State disaster and forest authorities need an unmanned aircraft that lets a two-person district team watch floods, fires and river banks where there is no runway. It must rise from a small clearing, fly an efficient patrol and land on the same spot. The product is an electric fixed-wing VTOL surveillance drone. It travels in a pickup and is put together by hand.

It is bought by open tender under a multi-year framework. Offers that meet the limits are ranked on price, and spare wings and tails must fit any aircraft without hand fitting. Teams replace failed motors, motor controllers and servos themselves, with hand tools but no soldering iron. They already own 22.2 V chargers.

The authority supplies the camera: 250 g, 5 V, looking down, 100 mm deep, with a 62 x 86 mm flange and four M3 holes at 50 x 74 mm. Heavier payloads will follow.

The maker is a mid-sized unmanned-aircraft firm. It has machining, sheet work, printing, composites and electronics assembly, and can call on outside moulders, foundries, finishers and the usual component trade.

| Need | Target or limit |
|---|---|
| Volume | 1,000 a year |
| Span | 2.1 m |
| Take-off mass | 7.5 kg at most |
| Payload | 1 kg |
| Cruise | 1.25 h at 330 W |
| Peak lift thrust over hover thrust, at the most loaded rotor | at least 1.5 |
| Flight and landing load | 3 g |
| Wind | 10 m/s |
| Climate | 0 to 45 °C, strong sun, no rain |
| Each packed piece | within 1.25 x 0.6 x 0.5 m |
| Rigging | 10 minutes, no tools |
| Works cost without payload | 2,500 euros |

## Design

**What the brief asks of the airframe**

At 7.5 kg the weight is 73.6 N. A 2.1 m span with a 321 mm root chord gives about 0.60 m² of wing. At a lift coefficient of 0.55 that flies at about 19 m/s, which still makes headway in a 10 m/s wind. The worst cases are a 3 g gust in flight and a full pitch command in hover.

**1. Separate drives for lift and cruise**

Tilting the lift rotors would save the nose motor. But a 17 x 5.8 inch lift propeller at 7,000 rpm has a pitch speed of only 0.147 m x 117/s = 17 m/s, below cruise. A coarser propeller would hover badly, and the tilt joints would add cost and a failure point. So four fixed rotors lift, and a 17 x 10 inch nose propeller pulls.

- **Lift:** the centre of gravity lies about 98 mm behind the wing's leading edge (estimate), ahead of the rotors' middle at 149 mm. Each front rotor therefore carries 73.6 x 459/816/2 = 20.7 N of its 35 N peak. Torque scales to 1.0 x 20.7/35 = 0.59 N m, above the motor's 0.5 N m rating, so hover is for take-off and landing only. The windings then heat (0.59/0.5)² = 1.4 times as much as at the rating; three minutes of that at 45 °C are to be tested, and a larger motor fitted if they overheat.
- **Cruise:** if all 330 W reached the shaft at 5,000 rpm, it would need 0.63 N m, against 0.8 rated. The 50 N peak pull loads the cup's glued wall by 50/(π x 62 x 33) = 0.008 MPa.
- **Parking:** a nose blade that stopped vertical would reach 215 - 100 = 115 mm below the feet and could tip the aircraft on landing. So the nose motor has a shaft sensor, and its controller parks the blades level before descent and holds them so until the next climb is done. A 10 m/s wind turns the stopped blades with about 61 Pa x 0.0106 m² x 0.11 m = 0.07 N m, well below the rated 0.8. Parking in wind is to be tested.

All motors drive directly and run on their own two ball bearings.

**2. Foam skins on carbon tubes**

Laid-up composite skins would be stiffer. At this volume they mean about 1,200 m² of wing skin a year laid by hand, which the works cost cannot bear. Foam mouldings give the shape, and bought carbon tubes take the bending.

Hull walls are 5 mm, wing and fin skins 3.8 mm, and covers and tailplane 3.5 mm. These walls are sized for dense foam of 150 g/l. The 7.5 kg rating needs foam of 35 g/l: the denser foam adds about 12.6 l x 115 g/l = 1.45 kg. This is the design's largest open point.

**3. Wings that slide on and carry the booms**

Two joiners, 13.9 and 11.9 mm in diameter and 140 mm apart, cross the body. The worst case is one rear rotor at 35 N with the front one idle. The rear joiner then takes 35 x 487/140 = 122 N, 290 mm outside the joint: 35.3 N m on 86 mm³, or 410 MPa. At 3 g, a panel's 94 N acting 430 mm out would strain the main joiner to about 330 MPa if it carried everything. Both need a proof test on the bought tube.

A grooved pin snaps into a sprung plate at each root. Power, signals and static air connect in the same move. The tail cone uses two joiners and two such latches. The tailplane halves share one joiner, and each has a peg that sets its incidence and a moulded hook.

**4. Arms that fold**

Rigid booms would make a packed wing 0.90 m deep, over the 0.6 m limit. Folding both arms down brings it to about 0.46 m. Thrust presses the arm up against a stop above its pin, so the catch carries no thrust. The stop takes 35 x 248/23.5 = 370 N, which calls for milled aluminium forks and knuckles. The 22 x 20 mm arm sees only 35 x 205/331 = 22 MPa; its bore is there to pass the plugs.

**5. Control surfaces**

Full dynamic pressure at 20 m/s over an aileron gives 245 Pa x 0.466 m x 0.048 m x 0.024 m = 0.13 N m. The drive gives 0.3 N m, which would be used up at 30 m/s. The elevators and rudder are smaller, so one type of 17 g servo serves all five. Each hangs on pinned hinges and moves through a 2 mm pushrod. At its peak of 0.39 N m the servo pulls 0.39/0.016 = 24 N, 14 mm off the horn's seat. Glue on foam alone would have to stand 24 x 14/(44 x 16²/6) = 0.18 MPa of peel, so every horn is pegged through the foam to a back plate.

**6. The battery as trim weight**

A 22 Ah, 22.2 V pack holds 488 Wh. Cruise takes 330 x 1.25 = 412 Wh. The other 76 Wh give about 3 minutes of hover at 68 A, and would leave the pack empty. So the autopilot is set to land with a fifth of the charge left, 98 Wh, and the patrol lasts (488 - 76 - 98)/330 = 0.95 h. The 2.49 kg pack slides 105 mm between stops, which moves the centre of gravity 2.49/7.5 x 105 = 35 mm. Going from a 250 g to a 1 kg payload needs about 10 mm of that with the same pack, slightly more than the 9 mm left ahead of the drawn battery position. Staying within 7.5 kg with 1 kg calls for a 16 Ah pack of about 1.81 kg. That puts 0.75 kg more payload 104 mm behind the centre of gravity and takes 0.68 kg of battery from 188 mm ahead of it, so the pack would have to lie (0.75 x 104 + 0.68 x 188)/1.81 = 114 mm further forward. Even if it is shorter in proportion, it has only about 56 mm. If the centre of gravity is 10 mm off its estimate, this changes by 10 x 7.5/1.81 = 41 mm, so the pack's place is to be worked out again with the redrawn walls. Once there is room, the balance with either pack is to be tested.

**7. Power, leads and air data**

All five drives at their current limits draw 4 x 40 + 60 = 220 A. The battery connector takes 150 A, and 250 A for 10 s. Each drive has its own fuses on the board and there is no common one, so a short in one branch leaves the others powered.

Leads run through the wing to a plug on the boom, then inside beam and arm with slack at the fold. Lift controllers, all motors and servos plug in. The nose motor's plugs are 4 mm ones for 70 A, since the lift motors' 3.5 mm ones carry 50 A and its controller allows 60 A. Short probes on the wings take total pressure. Flush ports in both flanks take static pressure, joined so that sideslip cancels.

**Making**

- Hull, wings, tail, control surfaces and hatches: moulded foam. Hollows open along the mould's draw; hinge holes in wings, tailplane and control surfaces are drilled.
- Root ribs, collars, tailplane fittings and grilles: injection-moulded ASA, for the sun. Motor cup, pods and horns: glass-filled nylon, with steel sleeves under the motor screws.
- Servo covers, sensor lids, tail cap and tailplane seats: die-cut ASA sheet, since ABS would weather in the sun.
- Decks, tray and rails: laser-cut plywood, without tooling.
- Hangers, socket seats and latch plates: laser-cut aluminium. Forks, knuckles and catches: milled and anodised.
- Pins: stainless bar. Spinner and arm bands: turned aluminium.
- Bought: carbon tube, motors, controllers, propellers, servos, battery, autopilot, radio, connectors and fasteners.

**Assembly and service**

1. Fit the motor cup, tray, deck, shelf and leads into one fuselage half, then close it.
2. Glue in the sleeves with their joiners in place, so that the tubes lie parallel. Add ribs and front collar.
3. Lay spars, hangers and the finished loom into each wing before gluing its cover.
4. Close the tail round its spar. Fit servos, hinges and control surfaces.
5. Bolt the beams under the wings, draw the leads through the arms, plug in the controllers and shut the pods.
6. Fit the equipment through nose, roof and hatches. Slide on wings and tail, balance the battery, and fit the nose propeller last, its blades level. Store that angle for parking.

For service, the pods, servo covers, sensor lids, battery, belly and rear hatches and antenna plate open to reach the plugs and terminals. After a change of nose motor, controller or propeller, the parking angle is stored again.

**Check against the brief**

| Target | Verdict |
|---|---|
| 1,000 a year | Moulds and cut sheet suit it. To be tested: machine time for the 12,000 milled fold pieces a year |
| Span 2.1 m | Met: 2,100 mm |
| 7.5 kg | To be tested: about 7.3 kg with camera in 35 g/l foam. Missed in 150 g/l foam, at about 8.8 kg |
| Payload 1 kg | Missed as drawn: the mount is rated for it, but staying within 7.5 kg needs light foam and a 16 Ah pack, which can't lie far enough forward to balance |
| 1.25 h at 330 W | Missed with the 250 g camera: 0.95 h with a fifth of the pack in reserve. Missed with 1 kg: (355 - 76 - 71)/330 = 0.63 h |
| 22.2 V chargers | Met: the pack is 6S, 22.2 V |
| Thrust ratio 1.5 | By calculation 35/20.7 = 1.69 at 7.5 kg; the 35 N is to be measured at 45 °C and on a pack down to its reserve. Missed in dense foam: 1.69 x 7.5/8.8 = 1.44 |
| 3 g | To be tested, joiners first. Landing on one foot presses the foam with 3 x 73.6/(26 x 56) = 0.15 MPa; if the new foam dents, the feet must grow |
| Wind 10 m/s | Headway by calculation; hover in wind to be tested |
| Climate | To be tested: hover heat, and foam and glued joints in strong sun |
| Packed size | Met with joiners drawn out and lift blades turned along the wing: longest 1.12 m, deepest wing 0.46 m, highest 0.42 m |
| Tool-free rigging, 10 minutes | No tools needed; the time is to be tested |
| Interchangeable wings and tails | To be tested. The joiners have 0.1 mm of play, so all sleeves must be glued to one master jig |
| Repair without soldering | Met: motors, lift controllers and servos plug in. The nose motor's controller screws to the board and plugs into the autopilot |
| 2,500 euros | Not costed; parts, moulds and machine time must be priced before release. Foam moulds, fixed rotors, one servo type and cut sheet serve it |

Weak spots: if the nose drive's sensor or controller fails, a blade can still stop vertical and tip the aircraft on landing. With one lift drive dead, the other three can't hold a level hover; a way down, such as a parachute, has to be worked out before release. The airspeed reading needs a calibration flight. Only pulling the battery plug isolates all power.

**To be done next**

None of this is in the model that follows. All six points hold up its release.

1. Redraw the walls for 35 g/l foam, without passing 7.5 kg.
2. Seek a pack with more energy per kilogram to regain 1.25 h with the reserve: (412 + 76)/0.8 = 610 Wh in 2.49 kg, or 245 Wh/kg against 196 now.
3. Extend tray and straps forward, and move the front stop and the nose motor's controller, keeping the controller cooled and within reach, so that the lighter 16 Ah pack can lie about 114 mm further forward to balance 1 kg.
4. Ask the buyer whether 0.63 h is enough with 1 kg.
5. Work out a folding nose propeller, or feet over 115 mm taller, so that a blade left vertical can't tip the aircraft.
6. Work out a way down with one lift drive dead, such as a parachute, without passing 7.5 kg.

design.py (build123d, millimetres) builds the pieces and their assembly, and ends with product, the parts list, where each made piece names the folder of its shop programs. Its other words: bodies: what moves as one, the first standing still; joins: how the copies of a body hold; joints: a tree, each at 0 in the pose drawn; stops: copies that meet at the end of a range; loops: pins that close a linkage; springs: their two ends; cables: drawn only; order: each copy with the way it comes from, and how far; show: about six seconds of the product at work; yearly: how many are made in a year; spec: the ratings, loads, sizes and flows of such a product; drives: what moves each axis; tools: tool points with their payload; balances: it walks, flies, swims or balances. Part 1 of 4:

FILE: design.py
"""Electric 4+1 quadplane of 2.1 m span: moulded foam airframe, carbon spars and booms, folding rotor arms.

x points to the right wing, y to the nose, z up; y = 0 is the leading edge of the wing root.
"""

import math
from functools import cache

from build123d import *


ADD, CUT, KEEP = Mode.ADD, Mode.SUBTRACT, Mode.INTERSECT
FOOT = (Align.CENTER, Align.CENTER, Align.MIN)
X, Y, Z = Vector(1, 0, 0), Vector(0, 1, 0), Vector(0, 0, 1)
PLAN, SIDE, END = Plane.XY, Plane.YZ, Plane((0, 0, 0), (0, 0, 1), (0, 1, 0))  # sketches in (x, y), (y, z) and (z, x)
SIDES = (1, -1)  # right, left
DRAFT = 1  # degrees, on injection mouldings
GLUE = 0.1  # play of a glued seat
SKIN, WEB = 1.6, 2  # rims and webs of the plastic fittings

# ---- Hull: y, half width, bottom, top, fullness of the section
HULL = [(358, 42, 59, 141, 2.0), (335, 57, 46, 154, 2.1), (300, 72, 33, 169, 2.3), (250, 86, 20, 181, 2.6),
        (170, 97, 10, 188, 2.9), (80, 103, 6, 190, 3.2), (-20, 104, 6, 190, 3.2), (-150, 103, 6, 186, 3.2),
        (-320, 97, 7, 176, 3.2), (-420, 88, 11, 167, 3.1), (-520, 79, 19, 157, 3.0), (-650, 67, 33, 143, 2.8),
        (-800, 54, 43, 136, 2.6), (-910, 42, 51, 131, 2.4), (-975, 33, 59, 124, 2.3), (-1020, 20, 68, 108, 2.2),
        (-1046, 9, 75, 98, 2.0)]
NOSE_Y, TAIL_Y = HULL[0][0], HULL[-1][0]
HULL_WALL, HATCH_WALL, CONE_WALL = 5, 4, 4
SEAM_LEAN = 0.026  # 1.5 degrees of draft at the seam of the halves
ROOM_FRONT, CONE_ROOM_END = 316, -1000
FRAME_YS, FRAME_T, FRAME_DEPTH = (-104, -322, -560), 14, 11  # foam ring frames; the payload bay lies between the first two
PEG_D, PEG_L = 7, 6  # locating pegs between the halves
PANEL_LINE_Y, PANEL_LINE_TOP = -422, 153
TIE_Y, TIE_ZS, TIE_D, TIE_L, TIE_WASHER = -408, (116, 59), 6, 172, (9, 0.8, 3.2)  # the screws clamp their washers on these ties
TIE_HOLE, TIE_THREAD = 13, 10  # M3
STRIP_T, STRIP_H = 3, 8  # carbon stiffeners
FRONT_STRIP, REAR_STRIP = ((91, 130, 97), (91, -270, 97)), ((85, -400, 88), (63.5, -630, 88))
PAD_X, PAD_YS, PAD_W, PAD_L, PAD_T = 34, (82, FRAME_YS[1]), 26, 56, 8
PAD_FLOOR, POST_T, FLOOR_BEAM = 16, 20, 30  # posts carry the tray on the front pads, a deep frame stands on the rear ones
TAIL_CAP = (17, 22, 1.5)

# ---- Hatches: y of both ends, height of the rim, corner radius; magnets at x, ys
HATCH, HATCH_MAGNETS = (64, 276, 132, 40), (75, (118, 210))
GRIP_X, GRIP_Y, GRIP_L, GRIP_H = 85, HATCH_MAGNETS[1][1], 22, 12  # a finger notch in each flank bares the hatch's rim
BELLY, BELLY_MAGNETS = (-288, 46, 34, 8), (72, (14, -140, -256))  # under camera and power board
REAR, REAR_MAGNETS, FINGER_HOLE = (-546, -430, 42, 8), (62, (-486,)), 20  # under radio and receiver
HATCH_GAP, MAGNET_D, MAGNET_T, LEDGE = 0.6, 8, 3, 9
CAMERA_Y, CAMERA_PORT, CAMERA_HOLES, CAMERA_FLANGE = -202, 66, (50, 74), 3

# ---- Plywood decks: underside and right half of the outline
PLY, RAIL = 3, 5
CLAW_D, CLAW_FLANGE = 4, (10, 1)  # barrel and flange of the M3 claw nuts
TRAY_Z, TRAY = 44, [(74, -96), (74, 150), (48, 266)]
DECK_Z, DECK = 128, [(81, -288), (81, 0)]
SHELF_Z, SHELF = TIE_ZS[0] + TIE_D / 2, [(56, -548), (66, -396)]
BATTERY, BATTERY_Y = (90, 205, 65), 90  # 6S 22 Ah; it is set between the stops to balance at a third of the mean chord or before
STOP_YS, STOP_W, STOP_H, STOP_TAB_X, STOP_TAB_W = (-91, 222), 48, 10, 14, 10  # at the ends of its 105 mm of travel
RUNG_YS, RUNG_W, STRAP_W, STRAP_T = (-5, 55, 115, 175), 22, 20, 1.2  # any two rungs of the tray take the straps
STRAP_L, BUCKLE, BUCKLE_X = 450, (12, 25, 3), 36  # 324 go round; the rest is drawn tight through the buckle and laid back
FLEECE = (80, 20, 4)  # hook-and-loop strips on the rungs keep the battery from sliding, and clear of the claw nuts
BATTERY_Z = TRAY_Z + PLY + FLEECE[2]
BOARD, BOARD_R, BOARD_Y, BOARD_HOLES, SPACER_L = (76, 150, 1.6), 3, -35, (66, 110), 5
BOARD_AT = Pos(0, BOARD_Y, TRAY_Z - SPACER_L) * Rot(0, 180, 0)  # it hangs under the tray, its sockets toward the belly hatch
# On the board: screw terminals of 85 A, plus then minus, three a pole for the battery and one for the cruise controller;
# XT60s of the lift controllers; small sockets
TERMINALS = [[(-28, 67.5), (-20, 53.5), (-12, 67.5)], [(12, 67.5), (20, 53.5), (28, 67.5)]]
CRUISE_TERMINALS, LUG_Z = [(30.5, 26), (30.5, 40)], 9.5
LIFT_SOCKET_X, LIFT_SOCKET_YS, XT60_PITCH = 29.5, (10, -8), 7.2
BOARD_SOCKETS = {"autopilot": (20, -26.5), "servos": (18, -45), "camera": (21.5, -60), "radio": (21.5, -67.5)}
MAIN_PLUG_AT, MAIN_PLUG_FLANGE, MAIN_PLUG_HOLES = (58, 122, TRAY_Z + PLY), (54, 17, 2.5), 45
MAIN_LEAD_D, MAIN_LEAD_PITCH = 4.3, 4.5  # 12 AWG, three from each contact of the plug
SWITCH_AT, SWITCH_D, SWITCH_BEZEL, SWITCH_L = (102, -22, 75), 12, 15, 16  # in the right flank, under the wing
CRUISE_ESC, CRUISE_ESC_Y = (70, 36, 12), 246  # on the tray, in the air that leaves the motor
CRUISE_PLUG_XS, CRUISE_PIN, CRUISE_GRIP, SHAFT_PLUG_X = (-6.5, 0, 6.5), (4, 7), (5.8, 6), 13  # in its front: the motor's plugs and its shaft sensor's
AUTOPILOT, AUTOPILOT_LUGS, LUG_T = (84, 45, 22), 93, 2.5  # under the antenna plate
AUTOPILOT_PORTS, PORT_Y, PORT_Z = (25, 31, 37), 10, 14  # its sockets, to each side of the sensor block
RADIO, RADIO_AT, RECEIVER_D, RECEIVER_H, RECEIVER_Y = (44, 50, 14), (-12, -458), 54, 15, -515  # under the shelf

# ---- Fittings on the back
PLATE_Y, PLATE_Z, PLATE_W, PLATE_L, PLATE_R, PLATE_T, PLATE_BOSS = -32, 189, 140, 60, 250, 2.5, 3
PLATE_SCREWS, PLATE_SCREW_Z, PLATE_POST_D = (124, 42), 184.6, 7  # the plate is the autopilot's cover
ROOF_OPENING, ROOF_RAIL, ROOF_RAIL_Z = (132, 50), (56, 77, 60), 167  # its screws go into two plywood rails: x of both edges, length
INLET, INLET_AT, OUTLET, OUTLET_AT = (38, 41), (0, 24, 188.5), (38, 46), (0, -86, 186)
VENT_FLANGE, VENT_T = 4, 2.5
MAST_D, MAST_H, STUB_D, STUB_H = 16, 224, 28, 58
STUB = Pos(0, -626, 144.5) * Rot(6, 0, 0)

# ---- Cruise drive, in a frame whose z is the thrust line
THRUST_Z = 100
NOSE = Location(Plane((0, NOSE_Y + WEB, THRUST_Z), (0, 0, 1), (0, 1, 0)))
RING_R, RING_FRONT_R, RING_BORE, RING_L, RING_SCREW_R, RING_FLOOR = 41, 36, 29, 16, 34, 3
CUP_R, CUP_L, CUP_FLOOR = 31, 44, 3
CRUISE_D, CRUISE_PCD, CRUISE_SEAT, CRUISE_HUB = 50, 30, 30, 17  # four M4 on a 30 circle, M8 propeller shaft
CRUISE_BASE, CRUISE_LEADS = CUP_FLOOR - CUP_L, -17.5
CUP_VENTS, CRUISE_VENTS, SPOKE_W = (10, 26.5), (10, 21.5), 11  # radii of the windows in the cup's floor and the motor's base
# Steel sleeves take the motor screws' clamp off the nylon: bore, outside, length, flange and its thickness
CRUISE_LIMITER, LIFT_LIMITER = (4.2, 5.5, CUP_FLOOR, 9, 0.8), (3.2, 4.2, 2.5, 7, 0.5)
SPINNER_D, SPINNER_L, SPINNER_SKIRT, SPINNER_TIP, SPINNER_HOLE = 24, 30, 3, 3, (3, 22)
CRUISE_STUD, SPINNER_THREAD = 10, 15  # the shaft beyond the hub; the tap goes four pitches further
# Blades: radius, leading edge, trailing edge, pitch angle, thickness
CRUISE_BLADE = [(8, 9, -9, 35, 11), (22, 10, -10, 42, 8), (42, 14, -15, 42, 6), (68, 18, -20, 35, 5), (110, 16, -19, 23, 3.8),
                (160, 11, -14, 16, 2.6), (198, 6, -9, 13, 1.7), (215, 2, -4, 12, 1.2)]
LIFT_BLADE = [(10, 12, -12, 0, 5), (24, 12, -12, 5, 4.6), (38, 14, -16, 12, 4), (52, 15, -24, 18, 3.6), (66, 15, -29, 20, 3.4),
              (90, 13, -25, 15, 3), (130, 11, -18, 10, 2.4), (175, 8, -11, 8, 1.8), (215, 5, -5, 6, 1.2)]

# ---- Wing, in its own frame: z = 0 is the chord plane
WING = Pos(0, 0, 148) * Rot(4, 0, 0)
WING_UP, WING_LOW, EDGE = 0.092, 0.025, 3.4  # depth above and below the chord as parts of it; trailing edge
JOINT_X, RIB_W = 140, 13
ROOT_X = JOINT_X + RIB_W
# x, leading edge, trailing edge, rise of the tip
WING_ROWS = [(ROOT_X, 0, -321, 0), (950, -20, -275, 0)]
TIP_ROWS = [WING_ROWS[-1], (975, -23, -274, 1), (995, -31, -275, 3), (1012, -45, -278, 6), (1026, -67, -282, 10),
            (1036, -98, -286, 14), (1043, -140, -289, 18), (1048, -190, -292, 21), (1050, -240, -293, 22)]
# x, leading edge, trailing edge, depth above and below
SHOULDER = [(JOINT_X - RIB_W, 0, -321, 29.5, 8), (118, 8, -330, 30.5, 10), (108, 26, -346, 32, 16), (96, 50, -385, 34, 29),
            (80, 68, -425, 36.5, 42), (55, 75, -440, 39, 48)]
SPARS = [(-70, 8, 16, 540), (-210, 5, 14, 460)]  # y, z, diameter and end of the sleeves
TUBE_WALL, TUBE_PLAY = 1, 0.1  # joiners are ground this much under their sleeves' bore
JOINER_XS, OUTER_SPAR_XS = (475, 455), (480, 880)  # each joiner ends 5 short of what shuts its sleeve, so that both wings go home
SHOULDER_POCKETS, SHOULDER_SKIN, SHOULDER_ROOM_X = [(-14, -56), (-84, -196), (-224, -275)], 4, 83
COVER = [(ROOT_X - 1, -10), (950, -30), (985, -46), (985, -190), (945, -206), (455, -236), (455, -262), (ROOT_X - 1, -275)]
RIB_XS = [(0, 160), (283, 288), (413, 419), (441, 447), (566, 571), (693, 698), (790, 795), (882, 887)]  # foam ribs between the cells
SERVO_BLOCK, CELL_LAND, SPAR_WEB = (675, 733, -400, -143), 4, 4
CELL_SKIN, LIGHT_SKIN = 3.8, 3.5  # of wing and fin; of spar covers and tailplane
PLUG_Y, PLUG_Z, PLUG = -145, 8, (44, 12, 14)
LATCH_Y, RIB_WEB_YS = -100, (-240, -280)
RIB_WINDOWS = [(-38, 8, 36, 20, 7), (-185, 8, 24, 20, 5), (-229, 5, 14, 14, 4), (-260, 3.5, 30, 8, 3)]  # y, z, length, height, radius
# Grooves across the top of wing rib (1) and body rib: y and width; behind the last, a thumb pad: y, length, width, height
RIB_SEAMS, RIB_SEAM_DEPTH = {1: [(-56, 1.8), (-105, 2.5), (-270, 5)], -1: [(-56, 1.8), (-105, 1.8), (-283, 5)]}, 0.7
THUMB_PAD = (-286, 18, 11, 1)
GUARD, GUARD_LIP = (22, 40, 1.6), 2.6

# ---- Airspeed. The short probes take the total pressure only, which the wing does not disturb; the static pressure comes from the hull
# From top speed to the stall the air meets the mouth 2 to 43 degrees from below; slanted and drooped, it takes -1 to 44
PITOT_AT, PITOT_D, PITOT_L, PITOT_DROOP, PITOT_SLANT, PITOT_BOSS = (655, 3, 0.5), 4, 37, 12, 10, (14, -34)
PITOT_X = PITOT_AT[0]
BARB_D, BARB_L, AIR_BORE, HOSE_D, HOSE_Z = 1.7, 5, 1, 2.5, 17  # the probe's hose passes over the spar
SENSOR, SENSOR_Y, SENSOR_Z, SENSOR_LID = (24, 16, 10), -104, -6.3, (40, 36)  # the sensor comes out with its lid
SENSOR_BARBS, SENSOR_PLUG_Z = [(4, -4), (-4, -4)], 6  # total and static
# A flush port in each flank, where the pressure is within 4 per cent of the dynamic pressure of the free air's
STATIC_Y, STATIC_Z, STATIC_DISC, STATIC_STEM = -500, 102, (10, 0.8), 4
CROSS_AT, CROSS_D, CROSS_H = (0, -164, DECK_Z + PLY), 8, 4  # joins both ports, so that sideslip cancels, and feeds both wings
AIR_Y, AIR_D, AIR_FLANGE, AIR_NOSE = -114, 6, (8.5, 1.2), (3, 6)  # the static line's coupling mates as the wing clicks on

# ---- Tail
COLLAR = Pos(0, -665, 88) * Rot(16, 0, 0)
COLLAR_W, COLLAR_OVAL, COLLAR_LATCH_X = 9, (67, -60, 57.5, 2.8), 48.5
COLLAR_EAR_H, COLLAR_EAR_L = 30, 6
CONE_RING = 7  # the cone's wall at the collar
COLLAR_RIB_Z = 10  # two ribs carry the pull of the latches to the rim
COLLAR_WINDOWS = [(0, 32.5, 56, 35, 10), (25, -32, 44, 34, 14), (-25, -32, 44, 34, 14)]  # x, z, width, height, radius
CONE_JOINER_X, CONE_JOINER_Z, CONE_SLEEVE_D, CONE_SLEEVE_L = 42, 22, 12, 80  # two carbon joiners carry the tail's moment across the collar
CONE_JOINER_D, CONE_JOINER_YS = CONE_SLEEVE_D - 2 * TUBE_WALL - TUBE_PLAY, (-80, 78)
TAILPLANE_Z, TAIL_HALF, SEAT_X = 88, 0.052, 44
TAIL_ROWS = [(SEAT_X, -802, -1031), (290, -846, -1019)]  # x, leading edge, trailing edge
TAIL_TIP = [TAIL_ROWS[-1], (308, -852, -1018), (322, -863, -1017), (332, -879, -1017), (338, -900, -1016),
            (341, -925, -1016), (343, -950, -1016)]
TAIL_STUB = [(SEAT_X, -802, -1031, 11.9), (34, -800, -1033, 13), (20, -796, -1038, 15), (4, -792, -1043, 18)]
WEDGE = [(63, -802), (81, -1031)]  # the line in which the black root fittings meet the foam
TAIL_SPAR_Y, TAIL_SPAR_D, TAIL_SPAR_X, TAIL_JOINER_X = -872, 8, 275, 270
TAIL_PEG_Y, TAIL_PEG_D, TAIL_PEG_L, SEAT_YS, SEAT_H = -945, 4, 8, (-953, -834), 16
HOOK_Y, HOOK_W, HOOK_T, BARB = -846, 9, 1.8, 0.8  # a square barb locks each tailplane half
HOOK_ROOM = 0.3  # the barb goes this far past the seat, so that it always springs out
HOOK_TAB, HOOK_SLOT = 28, (-4.2, 1)  # its blade stands out of both skins, and is pressed aft to let go
TAIL_PLUG = (12, 6, 27)
# A cover shuts the cells of each tailplane half from below, as on the wing; foam is left round the servo and as one rib
TAIL_COVER = [(SEAT_X, -812), (290, -856), (318, -874), (328, -905), (328, -984), (284, -984), (284, -946), (SEAT_X, -946)]
TAIL_RIBS = [(0, 143, -1100, TAIL_SPAR_Y), (0, 76, -1100, -700), (206, 211, -1100, -700)]
# z, leading edge, trailing edge, half thickness, thickness of the trailing edge
FIN_ROOT = [(100, -690, -1030, 27, 10), (120, -702, -1010, 24, 9), (135, -720, -998, 19, 8.4), (149, -741, -995, 15, 6.6),
            (168, -753, -996, 13.5, EDGE), (195, -763, -998, 13, EDGE)]
FIN_TIP = [(393, -835, -1010, 10.5, EDGE), (412, -845, -1011, 10, EDGE), (426, -858, -1012, 9, EDGE),
           (436, -878, -1012, 7.5, EDGE), (441, -900, -1013, 5.5, EDGE), (443, -922, -1013, 3, EDGE)]
FIN_SPAR = ((0, -812, 105), (0, -880, 375))
FIN_CELLS, FIN_SERVO_Z = [(140, 268), (282, 385)], 201  # heights of the hollows; behind the spar the lower one ends under the servo
CONE_PEGS = [(-815, 275), (-905, 275), (-1020, 88)]

# ---- Control surfaces. Each has a frame on its hinge line at the horn: x along the hinge, y forward, the horn toward -z
HINGE_GAP, BEVEL, END_GAP = 1.6, 12, 1.5
AILERON_AT, AILERON_SWEEP, AILERON_HALF, AILERON_HINGES = (696, -242, 4), 3.5, 233, (-195, 40, 195)
ELEVATOR_AT, ELEVATOR_END, ELEVATOR_HINGES = (104, -972, TAILPLANE_Z), 272, (26, 140)
RUDDER_AT, RUDDER_LEAN, RUDDER_FOOT, RUDDER_HINGES = (0, -946, 216), 8.3, ((-925, 133), (-1020, 153)), (-48, 60, 150)
RUDDER_THROW, RUDDER_CLEAR, RUDDER_FOOT_GAP = 30, 0.6, 2.5  # the flared foot clears fin and cone at full throw
HINGE_D, HINGE_LEGS = 3, (20, 15)  # pinned point hinges
SERVO_Y, SERVO_Z, SERVO_ARM, SERVO_T, SERVO_LEAD = 62, -2, 16, 13, (4, 17, 0)  # 17 g servo, 29 x 13 x 31
HORN_Z, HORN_T, HORN_BASE, HORN_SEAT, HORN_PEG_X = SERVO_Z - SERVO_ARM, 2.5, (44, -6, -22), -4, 16
BACK_PLATE, BACK_PLATE_SEAT = (38, 17, 2), Pos(0, -14, 4.2) * Rot(9, 0, 0)
SERVO_COVER, COVER_T, ARM_SLOT = (-15, 34, -21, 30), 1, (4, 19)
SERVO_PLUG, SERVO_PLUG_AT, SERVO_BAY_Y = (8, 4, 11), (-9.5, 0, 2.4), -18  # each servo plugs in beside itself, under its cover
BALL_D, BALL_W, LINK_L, LINK_THREAD = 4.8, 3.4, 15, 7

# ---- Booms. A fold's frame lies on the arm's axis at the front of the fork, y outward
BOOM_X, BOOM_Z, BEAM_W, ARM_D = 430, 107, 22, 22
FOLD_YS, ROTOR_YS = (22, -342), (259, -557)  # front, rear
ROTOR_ANGLES = (35, -35, -31, 31)  # front right, front left, rear right, rear left
HANGER_T, HANGER_EAR, HANGER_FOOT, HANGER_PITCH, SLEEVE_D = 2, 3, (36, 14), 24, 5
HANGER_BOLT_YS = [y + s * HANGER_PITCH / 2 for y, *_ in SPARS for s in SIDES]
BOOM_PLUG_Z = 127  # the boom plugs into the wing as it is bolted on
# The socket's flange is screwed under a seat, whose tabs stand in slots of both hangers: mating presses flange on seat
SOCKET_FLANGE, SOCKET_HOLES, SEAT_Z, SEAT_TAB_Y, SEAT_TAB_W, HANGER_TIE_Z = (66, 14, 2), 56, 131, 18, 10, 128.5
FORK_W, FORK_BACK, FORK_WALL, FORK_GAP, FORK_LOW, FORK_TOP = 35, -32, -16, 27.2, -20, 21
SPIGOT_L, SPIGOT_R, SPIGOT_BORE, FORK_BOLT_Y = 36, 1, (18, 34), -54  # glued in the beam and bolted across
FORK_SIDE = [(FORK_BACK, -11), (-23, -11, 3.2), (-20, FORK_LOW), (0, FORK_LOW, 6), (0, 8), (-6, 14), (FORK_BACK, 14)]
HUMP_W, FORK_POCKET = 18, (17, 26, 4.2, -28)  # the pocket's height, width, radius and floor
# The wall is relieved beside the pin, so that the knuckle bears only on the stops above and below: both edges, radius, depth
WALL_RELIEF = (-18, 8, 3.2, 0.3)
FOLD_PIN, FOLD_PIN_D, WIRE_BORE, KNUCKLE_BORE = (-11, -15), 5, 16, 20
KNUCKLE_W, KNUCKLE_FRONT, RIDGE_Z, RIDGE_W, SOCKET_D, SOCKET_END, SOCKET_FLOOR = 26.8, 4, 17.5, 10, 26, 32, -4
HEEL_R, LEAD_IN, PIN_EDGE, KNURL_L, KNURL_RISE = 6, 0.5, 0.3, 3.5, 0.08
KEEL_W, KEEL_NOSE, SLIT, SLIT_END, CLAMP_SCREW, ARM_SEAT = 12, 8, 2, 6, (17, -16.5), ARM_D + 0.1
KEY_SCREW_Y = 2  # a screw under the knuckle enters a hole in the arm, and so sets the rotor upright
CATCH_PIN, CATCH_PIN_D, CATCH_W, CATCH_SLOT, SLOT_FLOOR, CATCH_TAIL = (-20, 16), 3, 8, 8.4, 12, 17.5
# With the arm down, the catch sinks 2 degrees and stands with its heel on the floor of the fork's slot; open, with its toe
CATCH_HEEL, HEEL_GAP, CATCH_TOE, CATCH_NOSE, HEEL_NOTCH = (-17.5, -15), 0.15, 15.5, SOCKET_D / 2, (-13.5, 11.5)
CATCH_SIDE = [(-33, CATCH_TOE), (-31.5, CATCH_TOE), (-30.5, CATCH_TAIL, 1.6), (-23.5, CATCH_TAIL, 1.6), (-23.5, 13, 3),
              *[(y, SLOT_FLOOR + HEEL_GAP) for y in CATCH_HEEL], (CATCH_HEEL[1], 19, 1.6), (KNUCKLE_FRONT + 0.2, 19, 1.6),
              (KNUCKLE_FRONT + 0.2, CATCH_NOSE), (6, CATCH_NOSE), (11, 19, 2), (7, 24, 3), (-22, 24, 6), (-31, 26, 1.5)]
CATCH_SPRING_Y, CATCH_SWING = -27.3, 16
SPRING_D, SPRING_WIRE, SPRING_L, SPRING_FREE, SPRING_COILS = 4, 0.5, 8, 10.5, 6  # 5.3 N as fitted
POD_R, POD_NOSE, POD_TOP, POD_LOW, POD_ROOF, NECK_D, NECK_END = 34, (17, 42), 14, -19, 2.5, 26.6, -60
POD_BOLT_Y, POD_SCREW_Y, ARM_END = -48, 33, -28
POD_SLEEVE_L, WASHER = 27.8, (7, 0.5, 3.2)  # an insulating sleeve keeps the bolt from the leads and pins the pod to the arm
LIFT_VENT, LIFT_VENT_R = (18, 7, 3), 21.5  # four windows in the pod's roof and the motor's base, for air and leads
POD_GAP = 0.3  # the shells meet at their front screw only, so that the bolt clamps them on the arm
BAND_D, BAND_L, BAND_CHAMFER = 27, 5, 0.6
LIFT_D, LIFT_H, LIFT_PCD, LIFT_SCREWS, LIFT_HUB = 64, 23, 25, 12, 6  # four M3 on a 25 circle; two M3, 12 apart
LIFT_ESC, LIFT_ESC_Y, HEAT_SINK = (26, 34, 8), 6, (19, 26, 4)  # its fins stand out through the floor
# All of its leads plug in, and each plug passes singly through beam, bushes and arm. Plus is the thicker pin, so the poles can't be swapped
SUPPLY_PINS, SUPPLY_PIN_L, SUPPLY_Z, SUPPLY_SOCKET, PIN_BLOCK = [(5.5, 4), (-5.5, 3.5)], 7, 11.1, (5.8, 14), (18, 5, 14.2)
PHASE_PINS, PHASE_PIN, PHASE_GRIP = [(x, 12) for x in (-6, 0, 6)], (3.5, 6), (5.5, 6)
SIGNAL_PLUG, SIGNAL_DEPTH = (4.5, 3.5, 8), 4  # the same small plug serves the airspeed sensors
PLUG_GRIP = 0.04  # a plug springs this much over its socket

# ---- Quick latch of wings and tail. Its frame lies on the pin at the joint, z into the socket, x toward the button
PIN_D, PIN_HOLE, PIN_WAIST, PIN_TIP, PIN_STUD = 6, 6.6, 3.5, 11, 11
PIN_FLANGE, PIN_WASHER, PIN_KEY = (9, 1), (9, 0.8, 4.3), (2, 2.5)  # the flange is sunk in the joint face; a hex socket holds the stud
PIN_SHANK = PIN_FLANGE[1] + WEB  # the nut draws the washer against this shoulder, not against the plastic
PIN_THREAD, PIN_RELIEF, PIN_LAND, PIN_POINT = 4, (3, 1.5), 0.8, 2.4  # M4; the relief's diameter and length
SLIDER_T, SLIDER_W, SLIDER_XS, BUTTON_W, LATCH_ROOM = 4, 12, (-6, 7.5, 21), 6, 4.4
PIN_GROOVE = LATCH_ROOM + 0.4  # the cone lifts the plate to the shell's roof, and the head passes it even there
LATCH_BITE, LATCH_TRAVEL = 1.1, 2  # pressed in, the plate clears the pin's head by 0.9 on one side and 0.7 on the other


# ======== Modelling aids

def tan(degrees):
    return math.tan(math.radians(degrees))


def at(origin, z_dir, x_dir=None):
    return Location(Plane(Vector(origin), x_dir=x_dir, z_dir=z_dir))


def point(place, *xyz):
    return (place * Pos(*xyz)).position


def way(place, direction):
    return point(place, *direction) - place.position


def polar(radius, count, start=0):
    turns = [math.radians(start + 360 * k / count) for k in range(count)]
    return [(radius * math.cos(t), radius * math.sin(t)) for t in turns]


def grid(across, along):
    return [(u * across / 2, v * along / 2) for u in SIDES for v in SIDES]


def between(a, b, first):
    """The row that lies in a straight line between two rows, at that value of their first column."""
    return [u + (v - u) * (first - a[0]) / (b[0] - a[0]) for u, v in zip(a, b)]


def along(rows, first):
    """The row at that value of the first column, on fair curves that never overshoot the given rows."""
    steps = [b[0] - a[0] for a, b in zip(rows, rows[1:])]
    rates = [[(v - u) / h for u, v in zip(a, b)] for a, b, h in zip(rows, rows[1:], steps)]
    inner = [[2 * p * q / (p + q) if p * q > 0 else 0 for p, q in zip(a, b)] for a, b in zip(rates, rates[1:])]
    slopes = [rates[0], *inner, rates[-1]]
    k = min(max(sum((first - row[0]) * steps[0] >= 0 for row in rows) - 1, 0), len(steps) - 1)
    t, h = (first - rows[k][0]) / steps[k], steps[k]
    return [(1 + 2 * t) * (1 - t) ** 2 * a + t * (1 - t) ** 2 * h * p + t * t * (3 - 2 * t) * b + t * t * (t - 1) * h * q
            for a, b, p, q in zip(rows[k], rows[k + 1], slopes[k], slopes[k + 1])]


def faired(rows):
    """The rows, with one more between each two."""
    numbered = [(k, *row) for k, row in enumerate(rows)]
    return [along(numbered, k / 2)[1:] for k in range(2 * len(rows) - 1)]


def outline(*corners):
    """A sketch through corners (u, v) or (u, v, radius)."""
    area = sum(a[0] * b[1] - a[1] * b[0] for a, b in zip(corners, corners[1:] + corners[:1]))
    with BuildSketch() as sketch:
        Polygon(*[tuple(c[:2]) for c in (corners if area > 0 else corners[::-1])], align=None)
        for u, v, radius in (c for c in corners if len(c) == 3):
            fillet(sketch.vertices().sort_by_distance((u, v, 0))[0], radius)
    return sketch.sketch


def oblong(u0, u1, v0, v1, radius=0):
    return outline(*[c + (radius,) * bool(radius) for c in ((u0, v0), (u1, v0), (u1, v1), (u0, v1))])


def centred(width, length, radius=0):
    return oblong(-width / 2, width / 2, -length / 2, length / 2, radius)


def prism(sketch, plane, start, end, mode=ADD, draft=0):
    """Extrudes a sketch on a plane from one height to another; with draft it narrows on the way."""
    sense = math.copysign(1, end - start)
    for face in (plane.offset(start) * sketch).faces():
        extrude(face if face.normal_at().dot(plane.z_dir) * sense > 0 else -face, abs(end - start), taper=draft, mode=mode)


def block(x0, x1, y0, y1, z0, z1, mode=ADD):
    with Locations(((x0 + x1) / 2, (y0 + y1) / 2, (z0 + z1) / 2)):
        Box(abs(x1 - x0), abs(y1 - y0), abs(z1 - z0), mode=mode)


def peg(start, direction, d, length, mode=ADD, draft=0):
    """A round boss, or with CUT a hole; with draft it narrows on the way."""
    with Locations(at(start, direction)):
        if draft:
            Cone(d / 2, d / 2 - length * tan(draft), length, align=FOOT, mode=mode)
        else:
            Cylinder(d / 2, length, align=FOOT, mode=mode)


def turned(*profile, mode=ADD):
    """Revolves corners (radius, z) about z."""
    revolve(Plane.XZ * outline(*profile), Axis.Z, mode=mode)


def drill(holes):
    """Drills holes (start, direction, diameter, depth), each ending in the drill's point."""
    with BuildPart() as bits:
        for start, direction, d, depth in holes:
            section = outline((0, 0), (d / 2, 0), (d / 2, depth), (0, depth + 0.3 * d))
            revolve(at(start, direction) * (Plane.XZ * section), Axis(start, direction))
    add(bits.part, mode=CUT)


def lofted(section, *runs):
    """One solid, lofted through each run of rows."""
    with BuildPart() as solid:
        for rows in runs:
            loft([section(*row) for row in rows])
    return solid.part


def mirrored(piece):
    with BuildPart() as other:
        mirror(piece, about=Plane.YZ)
    return other.part


# ======== Sections and skins

def oval(half, low, high, fullness, seam=None):
    """The hull's section in (x, z); with seam, only what lies to the right of that x."""
    mid, tall, left = (low + high) / 2, (high - low) / 2, seam or 0
    points = []
    for k in range(13):
        c, s = math.cos(k * math.pi / 12), math.sin(k * math.pi / 12)
        r = (abs(c) ** fullness + s ** fullness) ** (-1 / fullness)
        points.append(Vector(left + (half - left) * r * s, mid + (tall - SEAM_LEAN * half * r * s) * r * c))
    ends = [Vector(sense, -SEAM_LEAN) * (half * math.pi / 12) for sense in SIDES]
    right = Edge.make_spline(points, ends, parameters=list(range(13)), scale=False)
    return Face(Wire([right, right.mirror(Plane.YZ) if seam is None else Edge.make_line(points[-1], points[0])]))


def hull_row(y, wall=0):
    row, ahead = along(HULL, y), along(HULL, y + 1)
    inward = [wall * math.hypot(1, ahead[k] - row[k]) for k in (1, 2, 3)]
    return row[1] - inward[0], row[2] + inward[1], row[3] - inward[2], row[4]


@cache
def hull(front, back, wall=0, seam=None):
    """The hull between two stations, or with wall the room inside it."""
    count = round((front - back) / 28)
    stations = [(front + (back - front) * k / count,) for k in range(count + 1)]
    return lofted(lambda y: Plane.XZ.offset(-y) * oval(*hull_row(y, wall), seam), stations)


def ordinate(t, depth, edge=EDGE):
    """Height of an aerofoil's surface over the chord at the part t of it (NACA four-digit thickness)."""
    return depth * (2.969 * math.sqrt(t) - 1.26 * t - 3.516 * t ** 2 + 2.843 * t ** 3 - 1.036 * t ** 4) + edge / 2 * t


def foil(lead, trail, up, low, rise=0, edge=EDGE):
    """An aerofoil in (y, z); without low, only what lies above the chord."""
    parts = [(k / 10) ** 2 for k in range(11)]
    upper = [Vector(lead + (trail - lead) * t, rise + ordinate(t, up, edge)) for t in parts]
    lower = [Vector(lead + (trail - lead) * t, rise - (ordinate(t, low, edge) if low else 0)) for t in parts]
    under = Edge.make_spline(lower, parameters=list(range(11))) if low else Edge.make_line(lower[0], lower[-1])
    return Face(Wire([Edge.make_spline(upper, parameters=list(range(11))), under, Edge.make_line(upper[-1], lower[-1])]))


def band(lead, trail, up, low, front, back, inset):
    """The stretch of an aerofoil from front to back, thinner by inset above and below."""
    ys = [front + (back - front) * (k / 10) ** 1.6 for k in range(11)]
    upper, lower = ([Vector(y, sense * (ordinate((y - lead) / (trail - lead), depth) - inset)) for y in ys]
                    for sense, depth in ((1, up), (-1, low)))
    return Face(Wire([Edge.make_spline(upper), Edge.make_line(upper[-1], lower[-1]),
                      Edge.make_spline(lower), Edge.make_line(upper[0], lower[0])]))


def wing_shape(lead, trail):
    return lead, trail, WING_UP * (lead - trail), WING_LOW * (lead - trail)


def tail_shape(lead, trail):
    return lead, trail, TAIL_HALF * (lead - trail), TAIL_HALF * (lead - trail)


@cache
def wing_skin():
    return lofted(lambda x, lead, trail, rise: SIDE.offset(x) * foil(*wing_shape(lead, trail), rise), WING_ROWS, faired(TIP_ROWS))


@cache
def tailplane_skin():
    return lofted(lambda x, lead, trail: SIDE.offset(x) * foil(*tail_shape(lead, trail)), TAIL_ROWS, faired(TAIL_TIP))


def fin_section(z, lead, trail, half, edge, whole=True):
    return Plane((0, 0, z), (0, 1, 0), (0, 0, -1)) * foil(lead, trail, half, half * whole, edge=edge)


def fin_skin(whole):
    return lofted(lambda *row: fin_section(*row, whole), faired(FIN_ROOT), [FIN_ROOT[-1], FIN_TIP[0]])


# ======== Frames

AILERON = Pos(AILERON_AT) * Rot(0, 0, AILERON_SWEEP)
ELEVATOR = Pos(ELEVATOR_AT[:2])
RUDDER = at(RUDDER_AT, -X, (0, -tan(RUDDER_LEAN), 1))
TAILPLANE = Pos(0, 0, TAILPLANE_Z)
SERVO = Pos(0, SERVO_Y, SERVO_Z)
# name, frame, side on which the servo lies, hinges
SURFACES = [*[(f"{name} aileron", WING * Pos(s * AILERON_AT[0], *AILERON_AT[1:]) * Rot(0, 0, s * AILERON_SWEEP), s, AILERON_HINGES)
              for name, s in zip(("right", "left"), SIDES)],
            *[(f"{name} elevator", Pos(s * ELEVATOR_AT[0], *ELEVATOR_AT[1:]), s, ELEVATOR_HINGES)
              for name, s in zip(("right", "left"), SIDES)],
            ("rudder", RUDDER, 1, RUDDER_HINGES)]
ARMS = ["front right", "front left", "rear right", "rear left"]
FOLDS, PODS = ([Pos(s * BOOM_X, y, BOOM_Z) * Rot(0, 0, turn) for y, turn in zip(ys, (0, 180)) for s in SIDES]
               for ys in (FOLD_YS, ROTOR_YS))
MOTORS = [pod * Pos(0, 0, POD_TOP) for pod in PODS]
ROTORS = [motor * Rot(0, 0, angle) for motor, angle in zip(MOTORS, ROTOR_ANGLES)]
LATCHES = [*[WING * at((s * JOINT_X, LATCH_Y, PLUG_Z), -s * X, -Z) for s in SIDES],
           *[COLLAR * at((s * COLLAR_LATCH_X, 0, 0), Y, s * X) for s in SIDES]]
PLUGS = [*[WING * at((s * JOINT_X, PLUG_Y, PLUG_Z), -s * X, Y) for s in SIDES], COLLAR * at((0, 0, 0), Y, X)]
TAIL_PLUG_Y = ELEVATOR_AT[1] + SERVO_Y + SERVO_LEAD[1]
TAIL_PLUGS = [at((s * SEAT_X, TAIL_PLUG_Y, TAILPLANE_Z), -s * X, Y) for s in SIDES]
HATCHES = [(HATCH, HATCH_MAGNETS, Z), (BELLY, BELLY_MAGNETS, -Z), (REAR, REAR_MAGNETS, -Z)]
MAGNET_SEATS = [(Vector(s * x, y, cut[2]), up, cut) for cut, (x, ys), up in HATCHES for s in SIDES for y in ys]
BOARD_SCREWS = [(x, BOARD_Y + y) for x, y in grid(*BOARD_HOLES)]
CAMERA_SCREWS = [(x, CAMERA_Y + y) for x, y in grid(*CAMERA_HOLES)]
MAIN_PLUG_SCREWS = [(MAIN_PLUG_AT[0], MAIN_PLUG_AT[1] + s * MAIN_PLUG_HOLES / 2) for s in SIDES]
AUTOPILOT_SCREWS = [(s * AUTOPILOT_LUGS / 2, PLATE_Y) for s in SIDES]
ROOF_SCREWS = [(x, PLATE_Y + y) for x, y in grid(*PLATE_SCREWS)]
BOOM_PLUGS = [at((s * BOOM_X, PLUG_Y, BOOM_PLUG_Z), Z, Y) for s in SIDES]
SOCKET_SEATS = [Pos(s * BOOM_X, PLUG_Y, SEAT_Z) for s in SIDES]
AIR_COUPLINGS = [WING * at((s * JOINT_X, AIR_Y, PLUG_Z), -s * X) for s in SIDES]
PITOT_WAY = Vector(0, -1, tan(PITOT_DROOP)).normalized()
PITOTS = [WING * at((s * PITOT_X, *PITOT_AT[1:]), PITOT_WAY, X) for s in SIDES]
SENSORS = [WING * Pos(s * PITOT_X, SENSOR_Y, SENSOR_Z) for s in SIDES]
CONTROLLERS = [pod * Pos(0, LIFT_ESC_Y, POD_LOW + WEB) for pod in PODS]
CRUISE_CONTROLLER = Pos(0, CRUISE_ESC_Y, TRAY_Z + PLY)
CONE_JOINERS = [COLLAR * at((s * CONE_JOINER_X, 0, CONE_JOINER_Z), Y) for s in SIDES]


def flank(y, z):
    """The point of the hull's right side at that station and height."""
    half, low, high, fullness = hull_row(y)
    return Vector(half * (1 - abs((2 * z - low - high) / (high - low)) ** fullness) ** (1 / fullness), y, z)


def static_port(side):
    """On the hull's skin, z inward."""
    here = flank(STATIC_Y, STATIC_Z)
    inward = (flank(STATIC_Y, STATIC_Z + 1) - here).cross(flank(STATIC_Y + 1, STATIC_Z) - here)
    return at((side * here.X, here.Y, here.Z), (side * inward.X, inward.Y, inward.Z))


def line_frame(start, end, side=1):
    """A frame at start whose z points to end; side -1 for the left of the aircraft."""
    a, b = (Vector(side * p[0], *p[1:]) for p in (start, end))
    return at(a, b - a, X if abs(a.Z - b.Z) > 1 else Z)


def length(start, end):
    return (Vector(end) - Vector(start)).length


def wedge_x(y):
    return between(*[corner[::-1] for corner in WEDGE], y)[1]


def inboard_of_wedge(shift=0):
    """The plan of all that lies inboard of the tailplane's foam."""
    ys = (WEDGE[0][1] + 20, WEDGE[1][1] - 20)
    return outline((0, ys[0]), *[(wedge_x(y) + shift, y) for y in ys], (0, ys[1]))


# ======== Fuselage

def hatch_cut(cut, far, gap=0):
    y0, y1, rim, radius = cut
    return outline((y0 + gap, far), (y0 + gap, rim, radius), (y1 - gap, rim, radius), (y1 - gap, far))


def deck_plan(corners, grow=0):
    """A deck's outline from its right half."""
    right = [(x + grow, y) for x, y in corners]
    return outline(*right, *[(-x, y) for x, y in right[::-1]])


def plate_arc(rise):
    """All that lies below the arc of the antenna plate, raised by rise, in (z, x)."""
    with BuildSketch() as sketch:
        with Locations((PLATE_Z - PLATE_R, 0)):
            Circle(PLATE_R + rise)
    return sketch.sketch


DECKS = [(TRAY, TRAY_Z), (DECK, DECK_Z), (SHELF, SHELF_Z)]
BODY_PEGS = [(y, z) for y in FRAME_YS[1:] for z in hull_row(y, (HULL_WALL + FRAME_DEPTH) / 2)[1:3]]
BODY_PEGS += [(328, 144), (328, 56)]


def cone_joiner_ledge(sense, d):
    """The foam round a tube of the tail joint, before (sense 1) or behind the collar."""
    with BuildPart() as ledge:
        block(CONE_JOINER_X - d / 2, 90, sense * COLLAR_W, sense * (CONE_SLEEVE_L + 7), CONE_JOINER_Z - d / 2 - 4, CONE_JOINER_Z + d / 2 + 4)
    return COLLAR * ledge.part


def cone_joiner_groove(d, end):
    """The tube's groove in that ledge, open toward the seam."""
    with BuildPart() as groove:
        block(10, CONE_JOINER_X, 0, end, CONE_JOINER_Z - d / 2, CONE_JOINER_Z + d / 2)
        peg((CONE_JOINER_X, 0, CONE_JOINER_Z), Y * end, d, abs(end))
    return COLLAR * groove.part


def outer_pockets():
    """What the mould forms from outside, deep into the wall: the finger notch, and the hollows of the shoulder."""
    with BuildPart() as pockets:
        prism(oblong(GRIP_Y - GRIP_L / 2, GRIP_Y + GRIP_L / 2, HATCH[2] - GRIP_H, HATCH[2] + 6, 5), SIDE, GRIP_X, 150)
        for front, back in SHOULDER_POCKETS:
            prism(band(*SHOULDER[0][1:], front, back, SHOULDER_SKIN), Plane(WING * Location(SIDE)), SHOULDER_ROOM_X, 150)
    return pockets.part


@cache
def body_room():
    """The bays of the right half, less the frames, rails and ledges that stand in them."""
    with BuildPart() as room:
        add(hull(ROOM_FRONT, -690, HULL_WALL, -1))
        for y in FRAME_YS:
            ring = oblong(-5, 150, -20, 220) - oval(*hull_row(y, HULL_WALL + FRAME_DEPTH), -3)
            prism(ring, Plane.XZ, -y - FRAME_T / 2, -y + FRAME_T / 2, CUT)
        for corners, z in DECKS:
            rail = outline(*[(x - RAIL, y) for x, y in corners], (150, corners[-1][1]), (150, corners[0][1]))
            prism(rail, PLAN, z - RAIL, z + PLY + 3.5, CUT)
        (x, front, z), (_, back, _) = FRONT_STRIP
        block(x - STRIP_T / 2, 150, back, front, z - STRIP_H, z + STRIP_H, CUT)
        for z in TIE_ZS:
            peg((100, TIE_Y, z), -X, TIE_D + 9, 100 - TIE_L / 2 + 9, CUT)
        for seat, up, _ in MAGNET_SEATS:
            if seat.X > 0:
                block(seat.X - LEDGE + 1, 150, seat.Y - LEDGE, seat.Y + LEDGE, seat.Z + up.Z, seat.Z - 11 * up.Z, CUT)
        block(GRIP_X - 5, 150, GRIP_Y - GRIP_L / 2 - 5, GRIP_Y + GRIP_L / 2 + 5, HATCH[2] - GRIP_H - 5, HATCH[2] + 1, CUT)
        block(ROOF_RAIL[1] - LEDGE, 150, PLATE_Y - ROOF_RAIL[2] / 2 - RAIL, PLATE_Y + ROOF_RAIL[2] / 2 + RAIL, ROOF_RAIL_Z - RAIL, 220, CUT)
        add(cone_joiner_ledge(1, CONE_SLEEVE_D), mode=CUT)
        # Over the foot pads: a thick floor, the post under the tray, and the floor beam
        for y in PAD_YS:
            block(-5, 150, y - PAD_L / 2 - 1, y + PAD_L / 2 + 1, 0, PAD_FLOOR, CUT)
        block(PAD_X - PAD_W / 2, 150, PAD_YS[0] - POST_T / 2, PAD_YS[0] + POST_T / 2, 0, TRAY_Z, CUT)
        block(-5, 150, PAD_YS[1] - FRAME_T / 2, PAD_YS[1] + FRAME_T / 2, 0, FLOOR_BEAM, CUT)
    return room.part

def body_seats():
    """The seats, slots and holes that the mould forms in the right half."""
    with BuildPart() as seats:
        # Seat of the motor cup
        peg((0, NOSE_Y, THRUST_Z), -Y, 2 * (CUP_R + GLUE), CUP_L - WEB, draft=DRAFT)
        peg((0, NOSE_Y, THRUST_Z), -Y, 2 * RING_SCREW_R + 7, 9)
        peg((0, NOSE_Y, THRUST_Z), -Y, 2 * RING_BORE, NOSE_Y - ROOM_FRONT + 2)
        # Sleeves of the wing and tail joiners
        for y, z, d, _ in SPARS:
            peg(point(WING, 60, y, z), X, d + GLUE, 80)
        add(cone_joiner_groove(CONE_SLEEVE_D + GLUE, WEB + CONE_SLEEVE_L + 0.5))
        # Slots of the decks and stiffeners
        for corners, z in DECKS:
            ends = [(corners[0][0], corners[0][1] - GLUE), *corners[1:-1], (corners[-1][0], corners[-1][1] + GLUE)]
            prism(deck_plan(ends, GLUE), PLAN, z, z + PLY + GLUE)
        for (x0, y0, z), (x1, y1, _) in (FRONT_STRIP, REAR_STRIP):
            groove = outline((x0 - 12, y0 + 0.5), (x0 + STRIP_T / 2 + GLUE, y0 + 0.5), (x1 + STRIP_T / 2 + GLUE, y1 - 0.5), (x1 - 12, y1 - 0.5))
            prism(groove, PLAN, z - STRIP_H / 2, z + STRIP_H / 2 + GLUE)
        # Seats of the magnets, open toward the seam
        for seat, up, _ in MAGNET_SEATS:
            if seat.X > 0:
                peg(seat, -up, MAGNET_D + GLUE, MAGNET_T)
                block(seat.X - LEDGE, seat.X, seat.Y - (MAGNET_D + GLUE) / 2, seat.Y + (MAGNET_D + GLUE) / 2, seat.Z, seat.Z - MAGNET_T * up.Z)
        # Panel line, cross ties and their washers
        line = oblong(-5, 150, -20, PANEL_LINE_TOP) - oval(*hull_row(PANEL_LINE_Y, 1), -3)
        prism(line, Plane.XZ, -PANEL_LINE_Y - 0.8, -PANEL_LINE_Y + 0.8)
        for z in TIE_ZS:
            peg((40, TIE_Y, z), X, TIE_D + GLUE, TIE_L / 2 - 40)
            peg((TIE_L / 2, TIE_Y, z), X, TIE_WASHER[0] + 0.4, 10)
        # The static port's disc lies flush
        port = static_port(1)
        peg(point(port, 0, 0, STATIC_DISC[1]), way(port, -Z), STATIC_DISC[0] + 2 * GLUE, 3)
        peg(port.position, way(port, Z), STATIC_STEM + GLUE, HULL_WALL + 2)
        # Seats on the back and under the belly
        above = oblong(170, 210, -5, PLATE_W / 2 + GLUE) - plate_arc(0)
        prism(above, END, PLATE_Y - PLATE_L / 2 - GLUE, PLATE_Y + PLATE_L / 2 + GLUE)
        prism(Pos(0, PLATE_Y) * centred(*ROOF_OPENING, 3), PLAN, ROOF_RAIL_Z + PLY, 200)
        prism(Pos(0, PLATE_Y) * centred(2 * (ROOF_RAIL[1] + GLUE), ROOF_RAIL[2] + 2 * GLUE), PLAN, ROOF_RAIL_Z, ROOF_RAIL_Z + PLY + GLUE)
        for (width, long), (_, y, z) in ((INLET, INLET_AT), (OUTLET, OUTLET_AT)):
            prism(Pos(0, y) * centred(width + 0.4, long + 0.4, 6), PLAN, z, 200)
            prism(Pos(0, y) * centred(width - 2 * VENT_FLANGE + 0.2, long - 2 * VENT_FLANGE + 0.2, 3), PLAN, 165, 200)
        peg(STUB.position, way(STUB, Z), STUB_D + 1, 10)
        peg(point(STUB, 0, 0, 1), way(STUB, -Z), 10 + GLUE, 16)
        for y in PAD_YS:
            block(-5, 80, y - PAD_L / 2 - 1, y + PAD_L / 2 + 1, -5, PAD_T)
    return seats.part


def collar_oval(y, inset, seam=None):
    half, low, high, fullness = COLLAR_OVAL
    return Plane.XZ.offset(-y) * oval(half - inset, low + inset, high - inset, fullness, seam)


def collar_end(sense):
    """Cuts the right half of the hull off at a collar's rim, but for a spigot that is glued into the collar."""
    prism(centred(300, 300), Plane(COLLAR * at((0, 0, 0), Y)), sense * COLLAR_W, -sense * 100, CUT)
    add(COLLAR * lofted(collar_oval, [(sense * WEB, SKIN + 0.2 + GLUE, 0), (sense * COLLAR_W, SKIN + GLUE, 0)]))
    prism(centred(2 * COLLAR_W, 2 * COLLAR_RIB_Z + 4), Plane(COLLAR * Location(SIDE)), 40, 80, CUT)  # for the collar's ribs and latch


@cache
def body_half():
    """The right half of the fuselage, without its pegs."""
    with BuildPart() as half:
        add(hull(NOSE_Y, -680, 0, 0))
        add(WING * lofted(lambda x, *shape: SIDE.offset(x) * foil(*shape), SHOULDER))
        for y in PAD_YS:  # plinths of the foot pads
            block(0, PAD_X + PAD_W / 2 + 1, y - PAD_L / 2 - 1, y + PAD_L / 2 + 1, PAD_T, PAD_T + 6)
        collar_end(1)
        add(body_room(), mode=CUT)
        for cut, _, up in HATCHES:
            prism(hatch_cut(cut, cut[2] + 90 * up.Z), SIDE, -5, 130, CUT)
        add(body_seats(), mode=CUT)
        add(outer_pockets(), mode=CUT)
    return half.part


def pegged(half, pegs):
    with BuildPart() as right:
        add(half)
        with Locations(*[(0, y, z) for y, z in pegs]):
            peg((0, 0, 0), -X, PEG_D, PEG_L, draft=3)
    return right.part


def socketed(half, pegs):
    with BuildPart() as left:
        mirror(half, about=Plane.YZ)
        with Locations(*[(0, y, z) for y, z in pegs]):
            peg((0, 0, 0), -X, PEG_D + 2 * GLUE, PEG_L + 0.5, CUT, 3)
    return left.part


def make_right_fuselage():
    with BuildPart() as half:
        add(pegged(body_half(), BODY_PEGS))
        peg(SWITCH_AT, X, SWITCH_BEZEL + 1, 10, CUT)
        peg(SWITCH_AT, -X, SWITCH_D + GLUE, SWITCH_L, CUT)
    return half.part


def make_left_fuselage():
    return socketed(body_half(), BODY_PEGS)


def hatch_shell(cut, up):
    """A hatch cut from the hull, with pads for its magnets and tongues that centre it between the ledges."""
    front, back, rim = cut[1] + 12, cut[0] - 12, cut[2]
    seats = [seat for seat, _, of in MAGNET_SEATS if of == cut]
    with BuildPart() as room:
        add(hull(front + 5, back - 5, HATCH_WALL))
        for seat in seats:
            side = math.copysign(1, seat.X)
            block(seat.X - side * (LEDGE + 6), side * 150, seat.Y - LEDGE, seat.Y + LEDGE, rim - 5 * up.Z, rim + 90 * up.Z, CUT)
    with BuildPart() as hatch:
        add(hull(front, back))
        add(room.part, mode=CUT)
        prism(hatch_cut(cut, rim + 90 * up.Z, HATCH_GAP), SIDE, -130, 130, KEEP)
        for seat in seats:
            side = math.copysign(1, seat.X)
            block(seat.X - side * (LEDGE + 6), seat.X - side * (LEDGE - 0.7), seat.Y - LEDGE, seat.Y + LEDGE, rim, rim - 7 * up.Z)
            peg(seat, up, MAGNET_D + GLUE, MAGNET_T, CUT)
    return hatch.part


def make_battery_hatch():
    return hatch_shell(HATCH, Z)


def make_belly_hatch():
    with BuildPart() as hatch:
        add(hatch_shell(BELLY, -Z))
        peg((0, CAMERA_Y, 0), Z, CAMERA_PORT + 4, 25, CUT, 5)
    return hatch.part


def make_rear_hatch():
    with BuildPart() as hatch:
        add(hatch_shell(REAR, -Z))
        peg((0, sum(REAR[:2]) / 2, 0), Z, FINGER_HOLE + 4, REAR[2], CUT, 5)
    return hatch.part


def make_foot_pad():
    with BuildPart() as pad:
        prism(centred(PAD_W, PAD_L, 8), PLAN, 0, PAD_T)
    return pad.part


def make_tail_cap():
    with BuildPart() as cap:
        prism(centred(*TAIL_CAP[:2], 8), PLAN, 0, TAIL_CAP[2])
    return cap.part


def make_cross_tie():
    with BuildPart() as tie:
        peg((-TIE_L / 2, 0, 0), X, TIE_D, TIE_L)
        for s in SIDES:
            peg((s * TIE_L / 2, 0, 0), -s * X, 3, TIE_THREAD, CUT)
        drill([((s * TIE_L / 2, 0, 0), -s * X, 2.5, TIE_HOLE) for s in SIDES])
    return tie.part


def make_battery_tray():
    strap_x, bays = BATTERY[0] / 2 - 0.5, zip((STOP_YS[0] - 2, *RUNG_YS), (*RUNG_YS, STOP_YS[1] + 3))
    with BuildPart() as tray:
        with BuildSketch():
            add(deck_plan(TRAY))
            for (back, front), half in zip(bays, (35, 25, 35, 35, 35)):  # windows between the rungs
                add(oblong(-half, half, back + RUNG_W / 2, front - RUNG_W / 2, 6), mode=CUT)
            for s in SIDES:
                for y, wide in zip(RUNG_YS, (19, 19, 4, 12)):  # ways for the straps
                    add(oblong(s * strap_x, s * (strap_x + wide), y - STRAP_W / 2 - 3, y + STRAP_W / 2 + 3, 1.9), mode=CUT)
                add(oblong(s * 56, s * 68, -52, -10, 3), mode=CUT)  # the lift controllers' leads rise here
                add(oblong(s * strap_x, s * 64, -86, -62, 4), mode=CUT)
            with Locations(*BOARD_SCREWS, *MAIN_PLUG_SCREWS):
                Circle(CLAW_D / 2 + GLUE, mode=CUT)
            with Locations(MAIN_PLUG_AT[:2]):
                SlotOverall(31, 9, rotation=90, mode=CUT)
            with Locations((0, CRUISE_ESC_Y - 2)):  # air and leads for the cruise controller
                RectangleRounded(48, 22, 5, mode=CUT)
            with Locations(*[(s * STOP_TAB_X, y) for s in SIDES for y in STOP_YS]):
                Rectangle(STOP_TAB_W + 0.3, PLY + 0.3, mode=CUT)
        extrude(amount=PLY)
    return tray.part


def make_battery_stop():
    with BuildPart() as stop:
        with BuildSketch():
            add(outline((-STOP_W / 2, 0), (STOP_W / 2, 0), (STOP_W / 2, STOP_H, 5), (-STOP_W / 2, STOP_H, 5)))
            with Locations(*[(s * STOP_TAB_X, 0) for s in SIDES]):
                Rectangle(STOP_TAB_W, 2 * PLY)
        extrude(amount=PLY)
    return stop.part


def make_upper_deck():
    with BuildPart() as deck:
        with BuildSketch():
            add(deck_plan(DECK))
            for x, width, long in ((-63.5, 17, 48), (0, 68, 30), (63.5, 17, 48)):  # under and beside the autopilot
                with Locations((x, PLATE_Y)):
                    RectangleRounded(width, long, 4, mode=CUT)
            for y, long in ((-109, 88), (CAMERA_Y, 54), (-265, 28)):  # two full-width bars between them carry the camera
                for x, width in ((-54, 34), (0, 60), (54, 34)):
                    with Locations((x, y)):
                        RectangleRounded(width, long, 8, mode=CUT)
            with Locations(*CAMERA_SCREWS, *AUTOPILOT_SCREWS):
                Circle(CLAW_D / 2 + GLUE, mode=CUT)
        extrude(amount=PLY)
    return deck.part


def make_rear_shelf():
    with BuildPart() as shelf:
        with BuildSketch():
            add(deck_plan(SHELF))
            for x, width in ((32, 34), (-45, 16)):  # beside the radio
                with Locations((x, RADIO_AT[1])):
                    RectangleRounded(width, 50, 6, mode=CUT)
            with Locations((0, -422)):
                RectangleRounded(90, 12, 5, mode=CUT)
            with Locations(RADIO_AT):
                RectangleRounded(26, 32, 5, mode=CUT)
            with Locations((0, RECEIVER_Y)):
                Circle(18, mode=CUT)
            with Locations(*[(s * 39, RECEIVER_Y) for s in SIDES]):
                RectangleRounded(18, 46, 5, mode=CUT)
        extrude(amount=PLY)
    return shelf.part


def make_roof_rail():
    inner, outer, long = ROOF_RAIL
    with BuildPart() as rail:
        with BuildSketch():
            add(oblong(inner, outer, -long / 2, long / 2, 2))
            with Locations(*grid(*PLATE_SCREWS)[:2]):
                Circle(CLAW_D / 2 + GLUE, mode=CUT)
        extrude(amount=PLY)
    return rail.part


def make_power_board():
    with BuildPart() as board:
        with BuildSketch():
            RectangleRounded(*BOARD[:2], BOARD_R)
            with Locations(*grid(*BOARD_HOLES)):
                Circle(1.6, mode=CUT)
            with Locations(*[(x, middle + y) for middle in LIFT_SOCKET_YS for x, y in grid(2 * LIFT_SOCKET_X, XT60_PITCH)]):
                Circle(1.35, mode=CUT)
        extrude(amount=BOARD[2])
    return board.part


def make_antenna_plate():
    with BuildPart() as plate:
        prism(plate_arc(PLATE_T) - plate_arc(0), END, -PLATE_L, PLATE_L)
        prism(centred(PLATE_W, PLATE_L, 4), PLAN, PLATE_Z - 20, PLATE_Z + 20, KEEP)
        peg((0, 0, PLATE_Z - 0.5), Z, 18, PLATE_BOSS + 0.5)
        peg((0, 0, PLATE_Z - 1), Z, 8.4, 6, CUT)
        for x, y in grid(*PLATE_SCREWS):  # posts that stand on the rails
            peg((x, y, PLATE_SCREW_Z), -Z, PLATE_POST_D, PLATE_SCREW_Z - ROOF_RAIL_Z - PLY, draft=DRAFT)
            peg((x, y, PLATE_SCREW_Z), -Z, 3.8, PLATE_SCREW_Z - ROOF_RAIL_Z - PLY, CUT, 0.6)
    return plate.part


def vent(size, holes):
    width, long = (v - 2 * VENT_FLANGE for v in size)
    with BuildPart() as grille:
        prism(centred(*size, 6), PLAN, 0, VENT_T)
        prism(centred(width, long, 3), PLAN, 0, -3, draft=DRAFT)
        prism(centred(width - 3, long - 3, 1.5), PLAN, -3, 0, CUT, DRAFT)
        for x, y, d in holes:
            peg((x, y, 0), Z, d, VENT_T, CUT)
    return grille.part


def make_inlet_grille():
    return vent(INLET, [(8 * i, 7.5 * (k - 1.5), 4.5) for i in (-1, 0, 1) for k in range(4)])


def make_outlet_grille():
    staggered = [(6.5 * i, 3.7 * k, 4) for i in (-1, 0, 1) for k in range(-4, 5) if (i + k) % 2 == 0]
    return vent(OUTLET, [*staggered, *[(s * 11.5, -15.5, 3) for s in SIDES]])


# ======== Nose

def spoked_vents(inner, outer):
    """Four windows, between spokes that carry the cruise motor's screws."""
    with BuildSketch() as vents:
        Circle(outer)
        Circle(inner, mode=CUT)
        for turn in (45, -45):
            Rectangle(4 * outer, SPOKE_W, turn, mode=CUT)
        fillet(vents.vertices(), 1.5)
    return vents.sketch
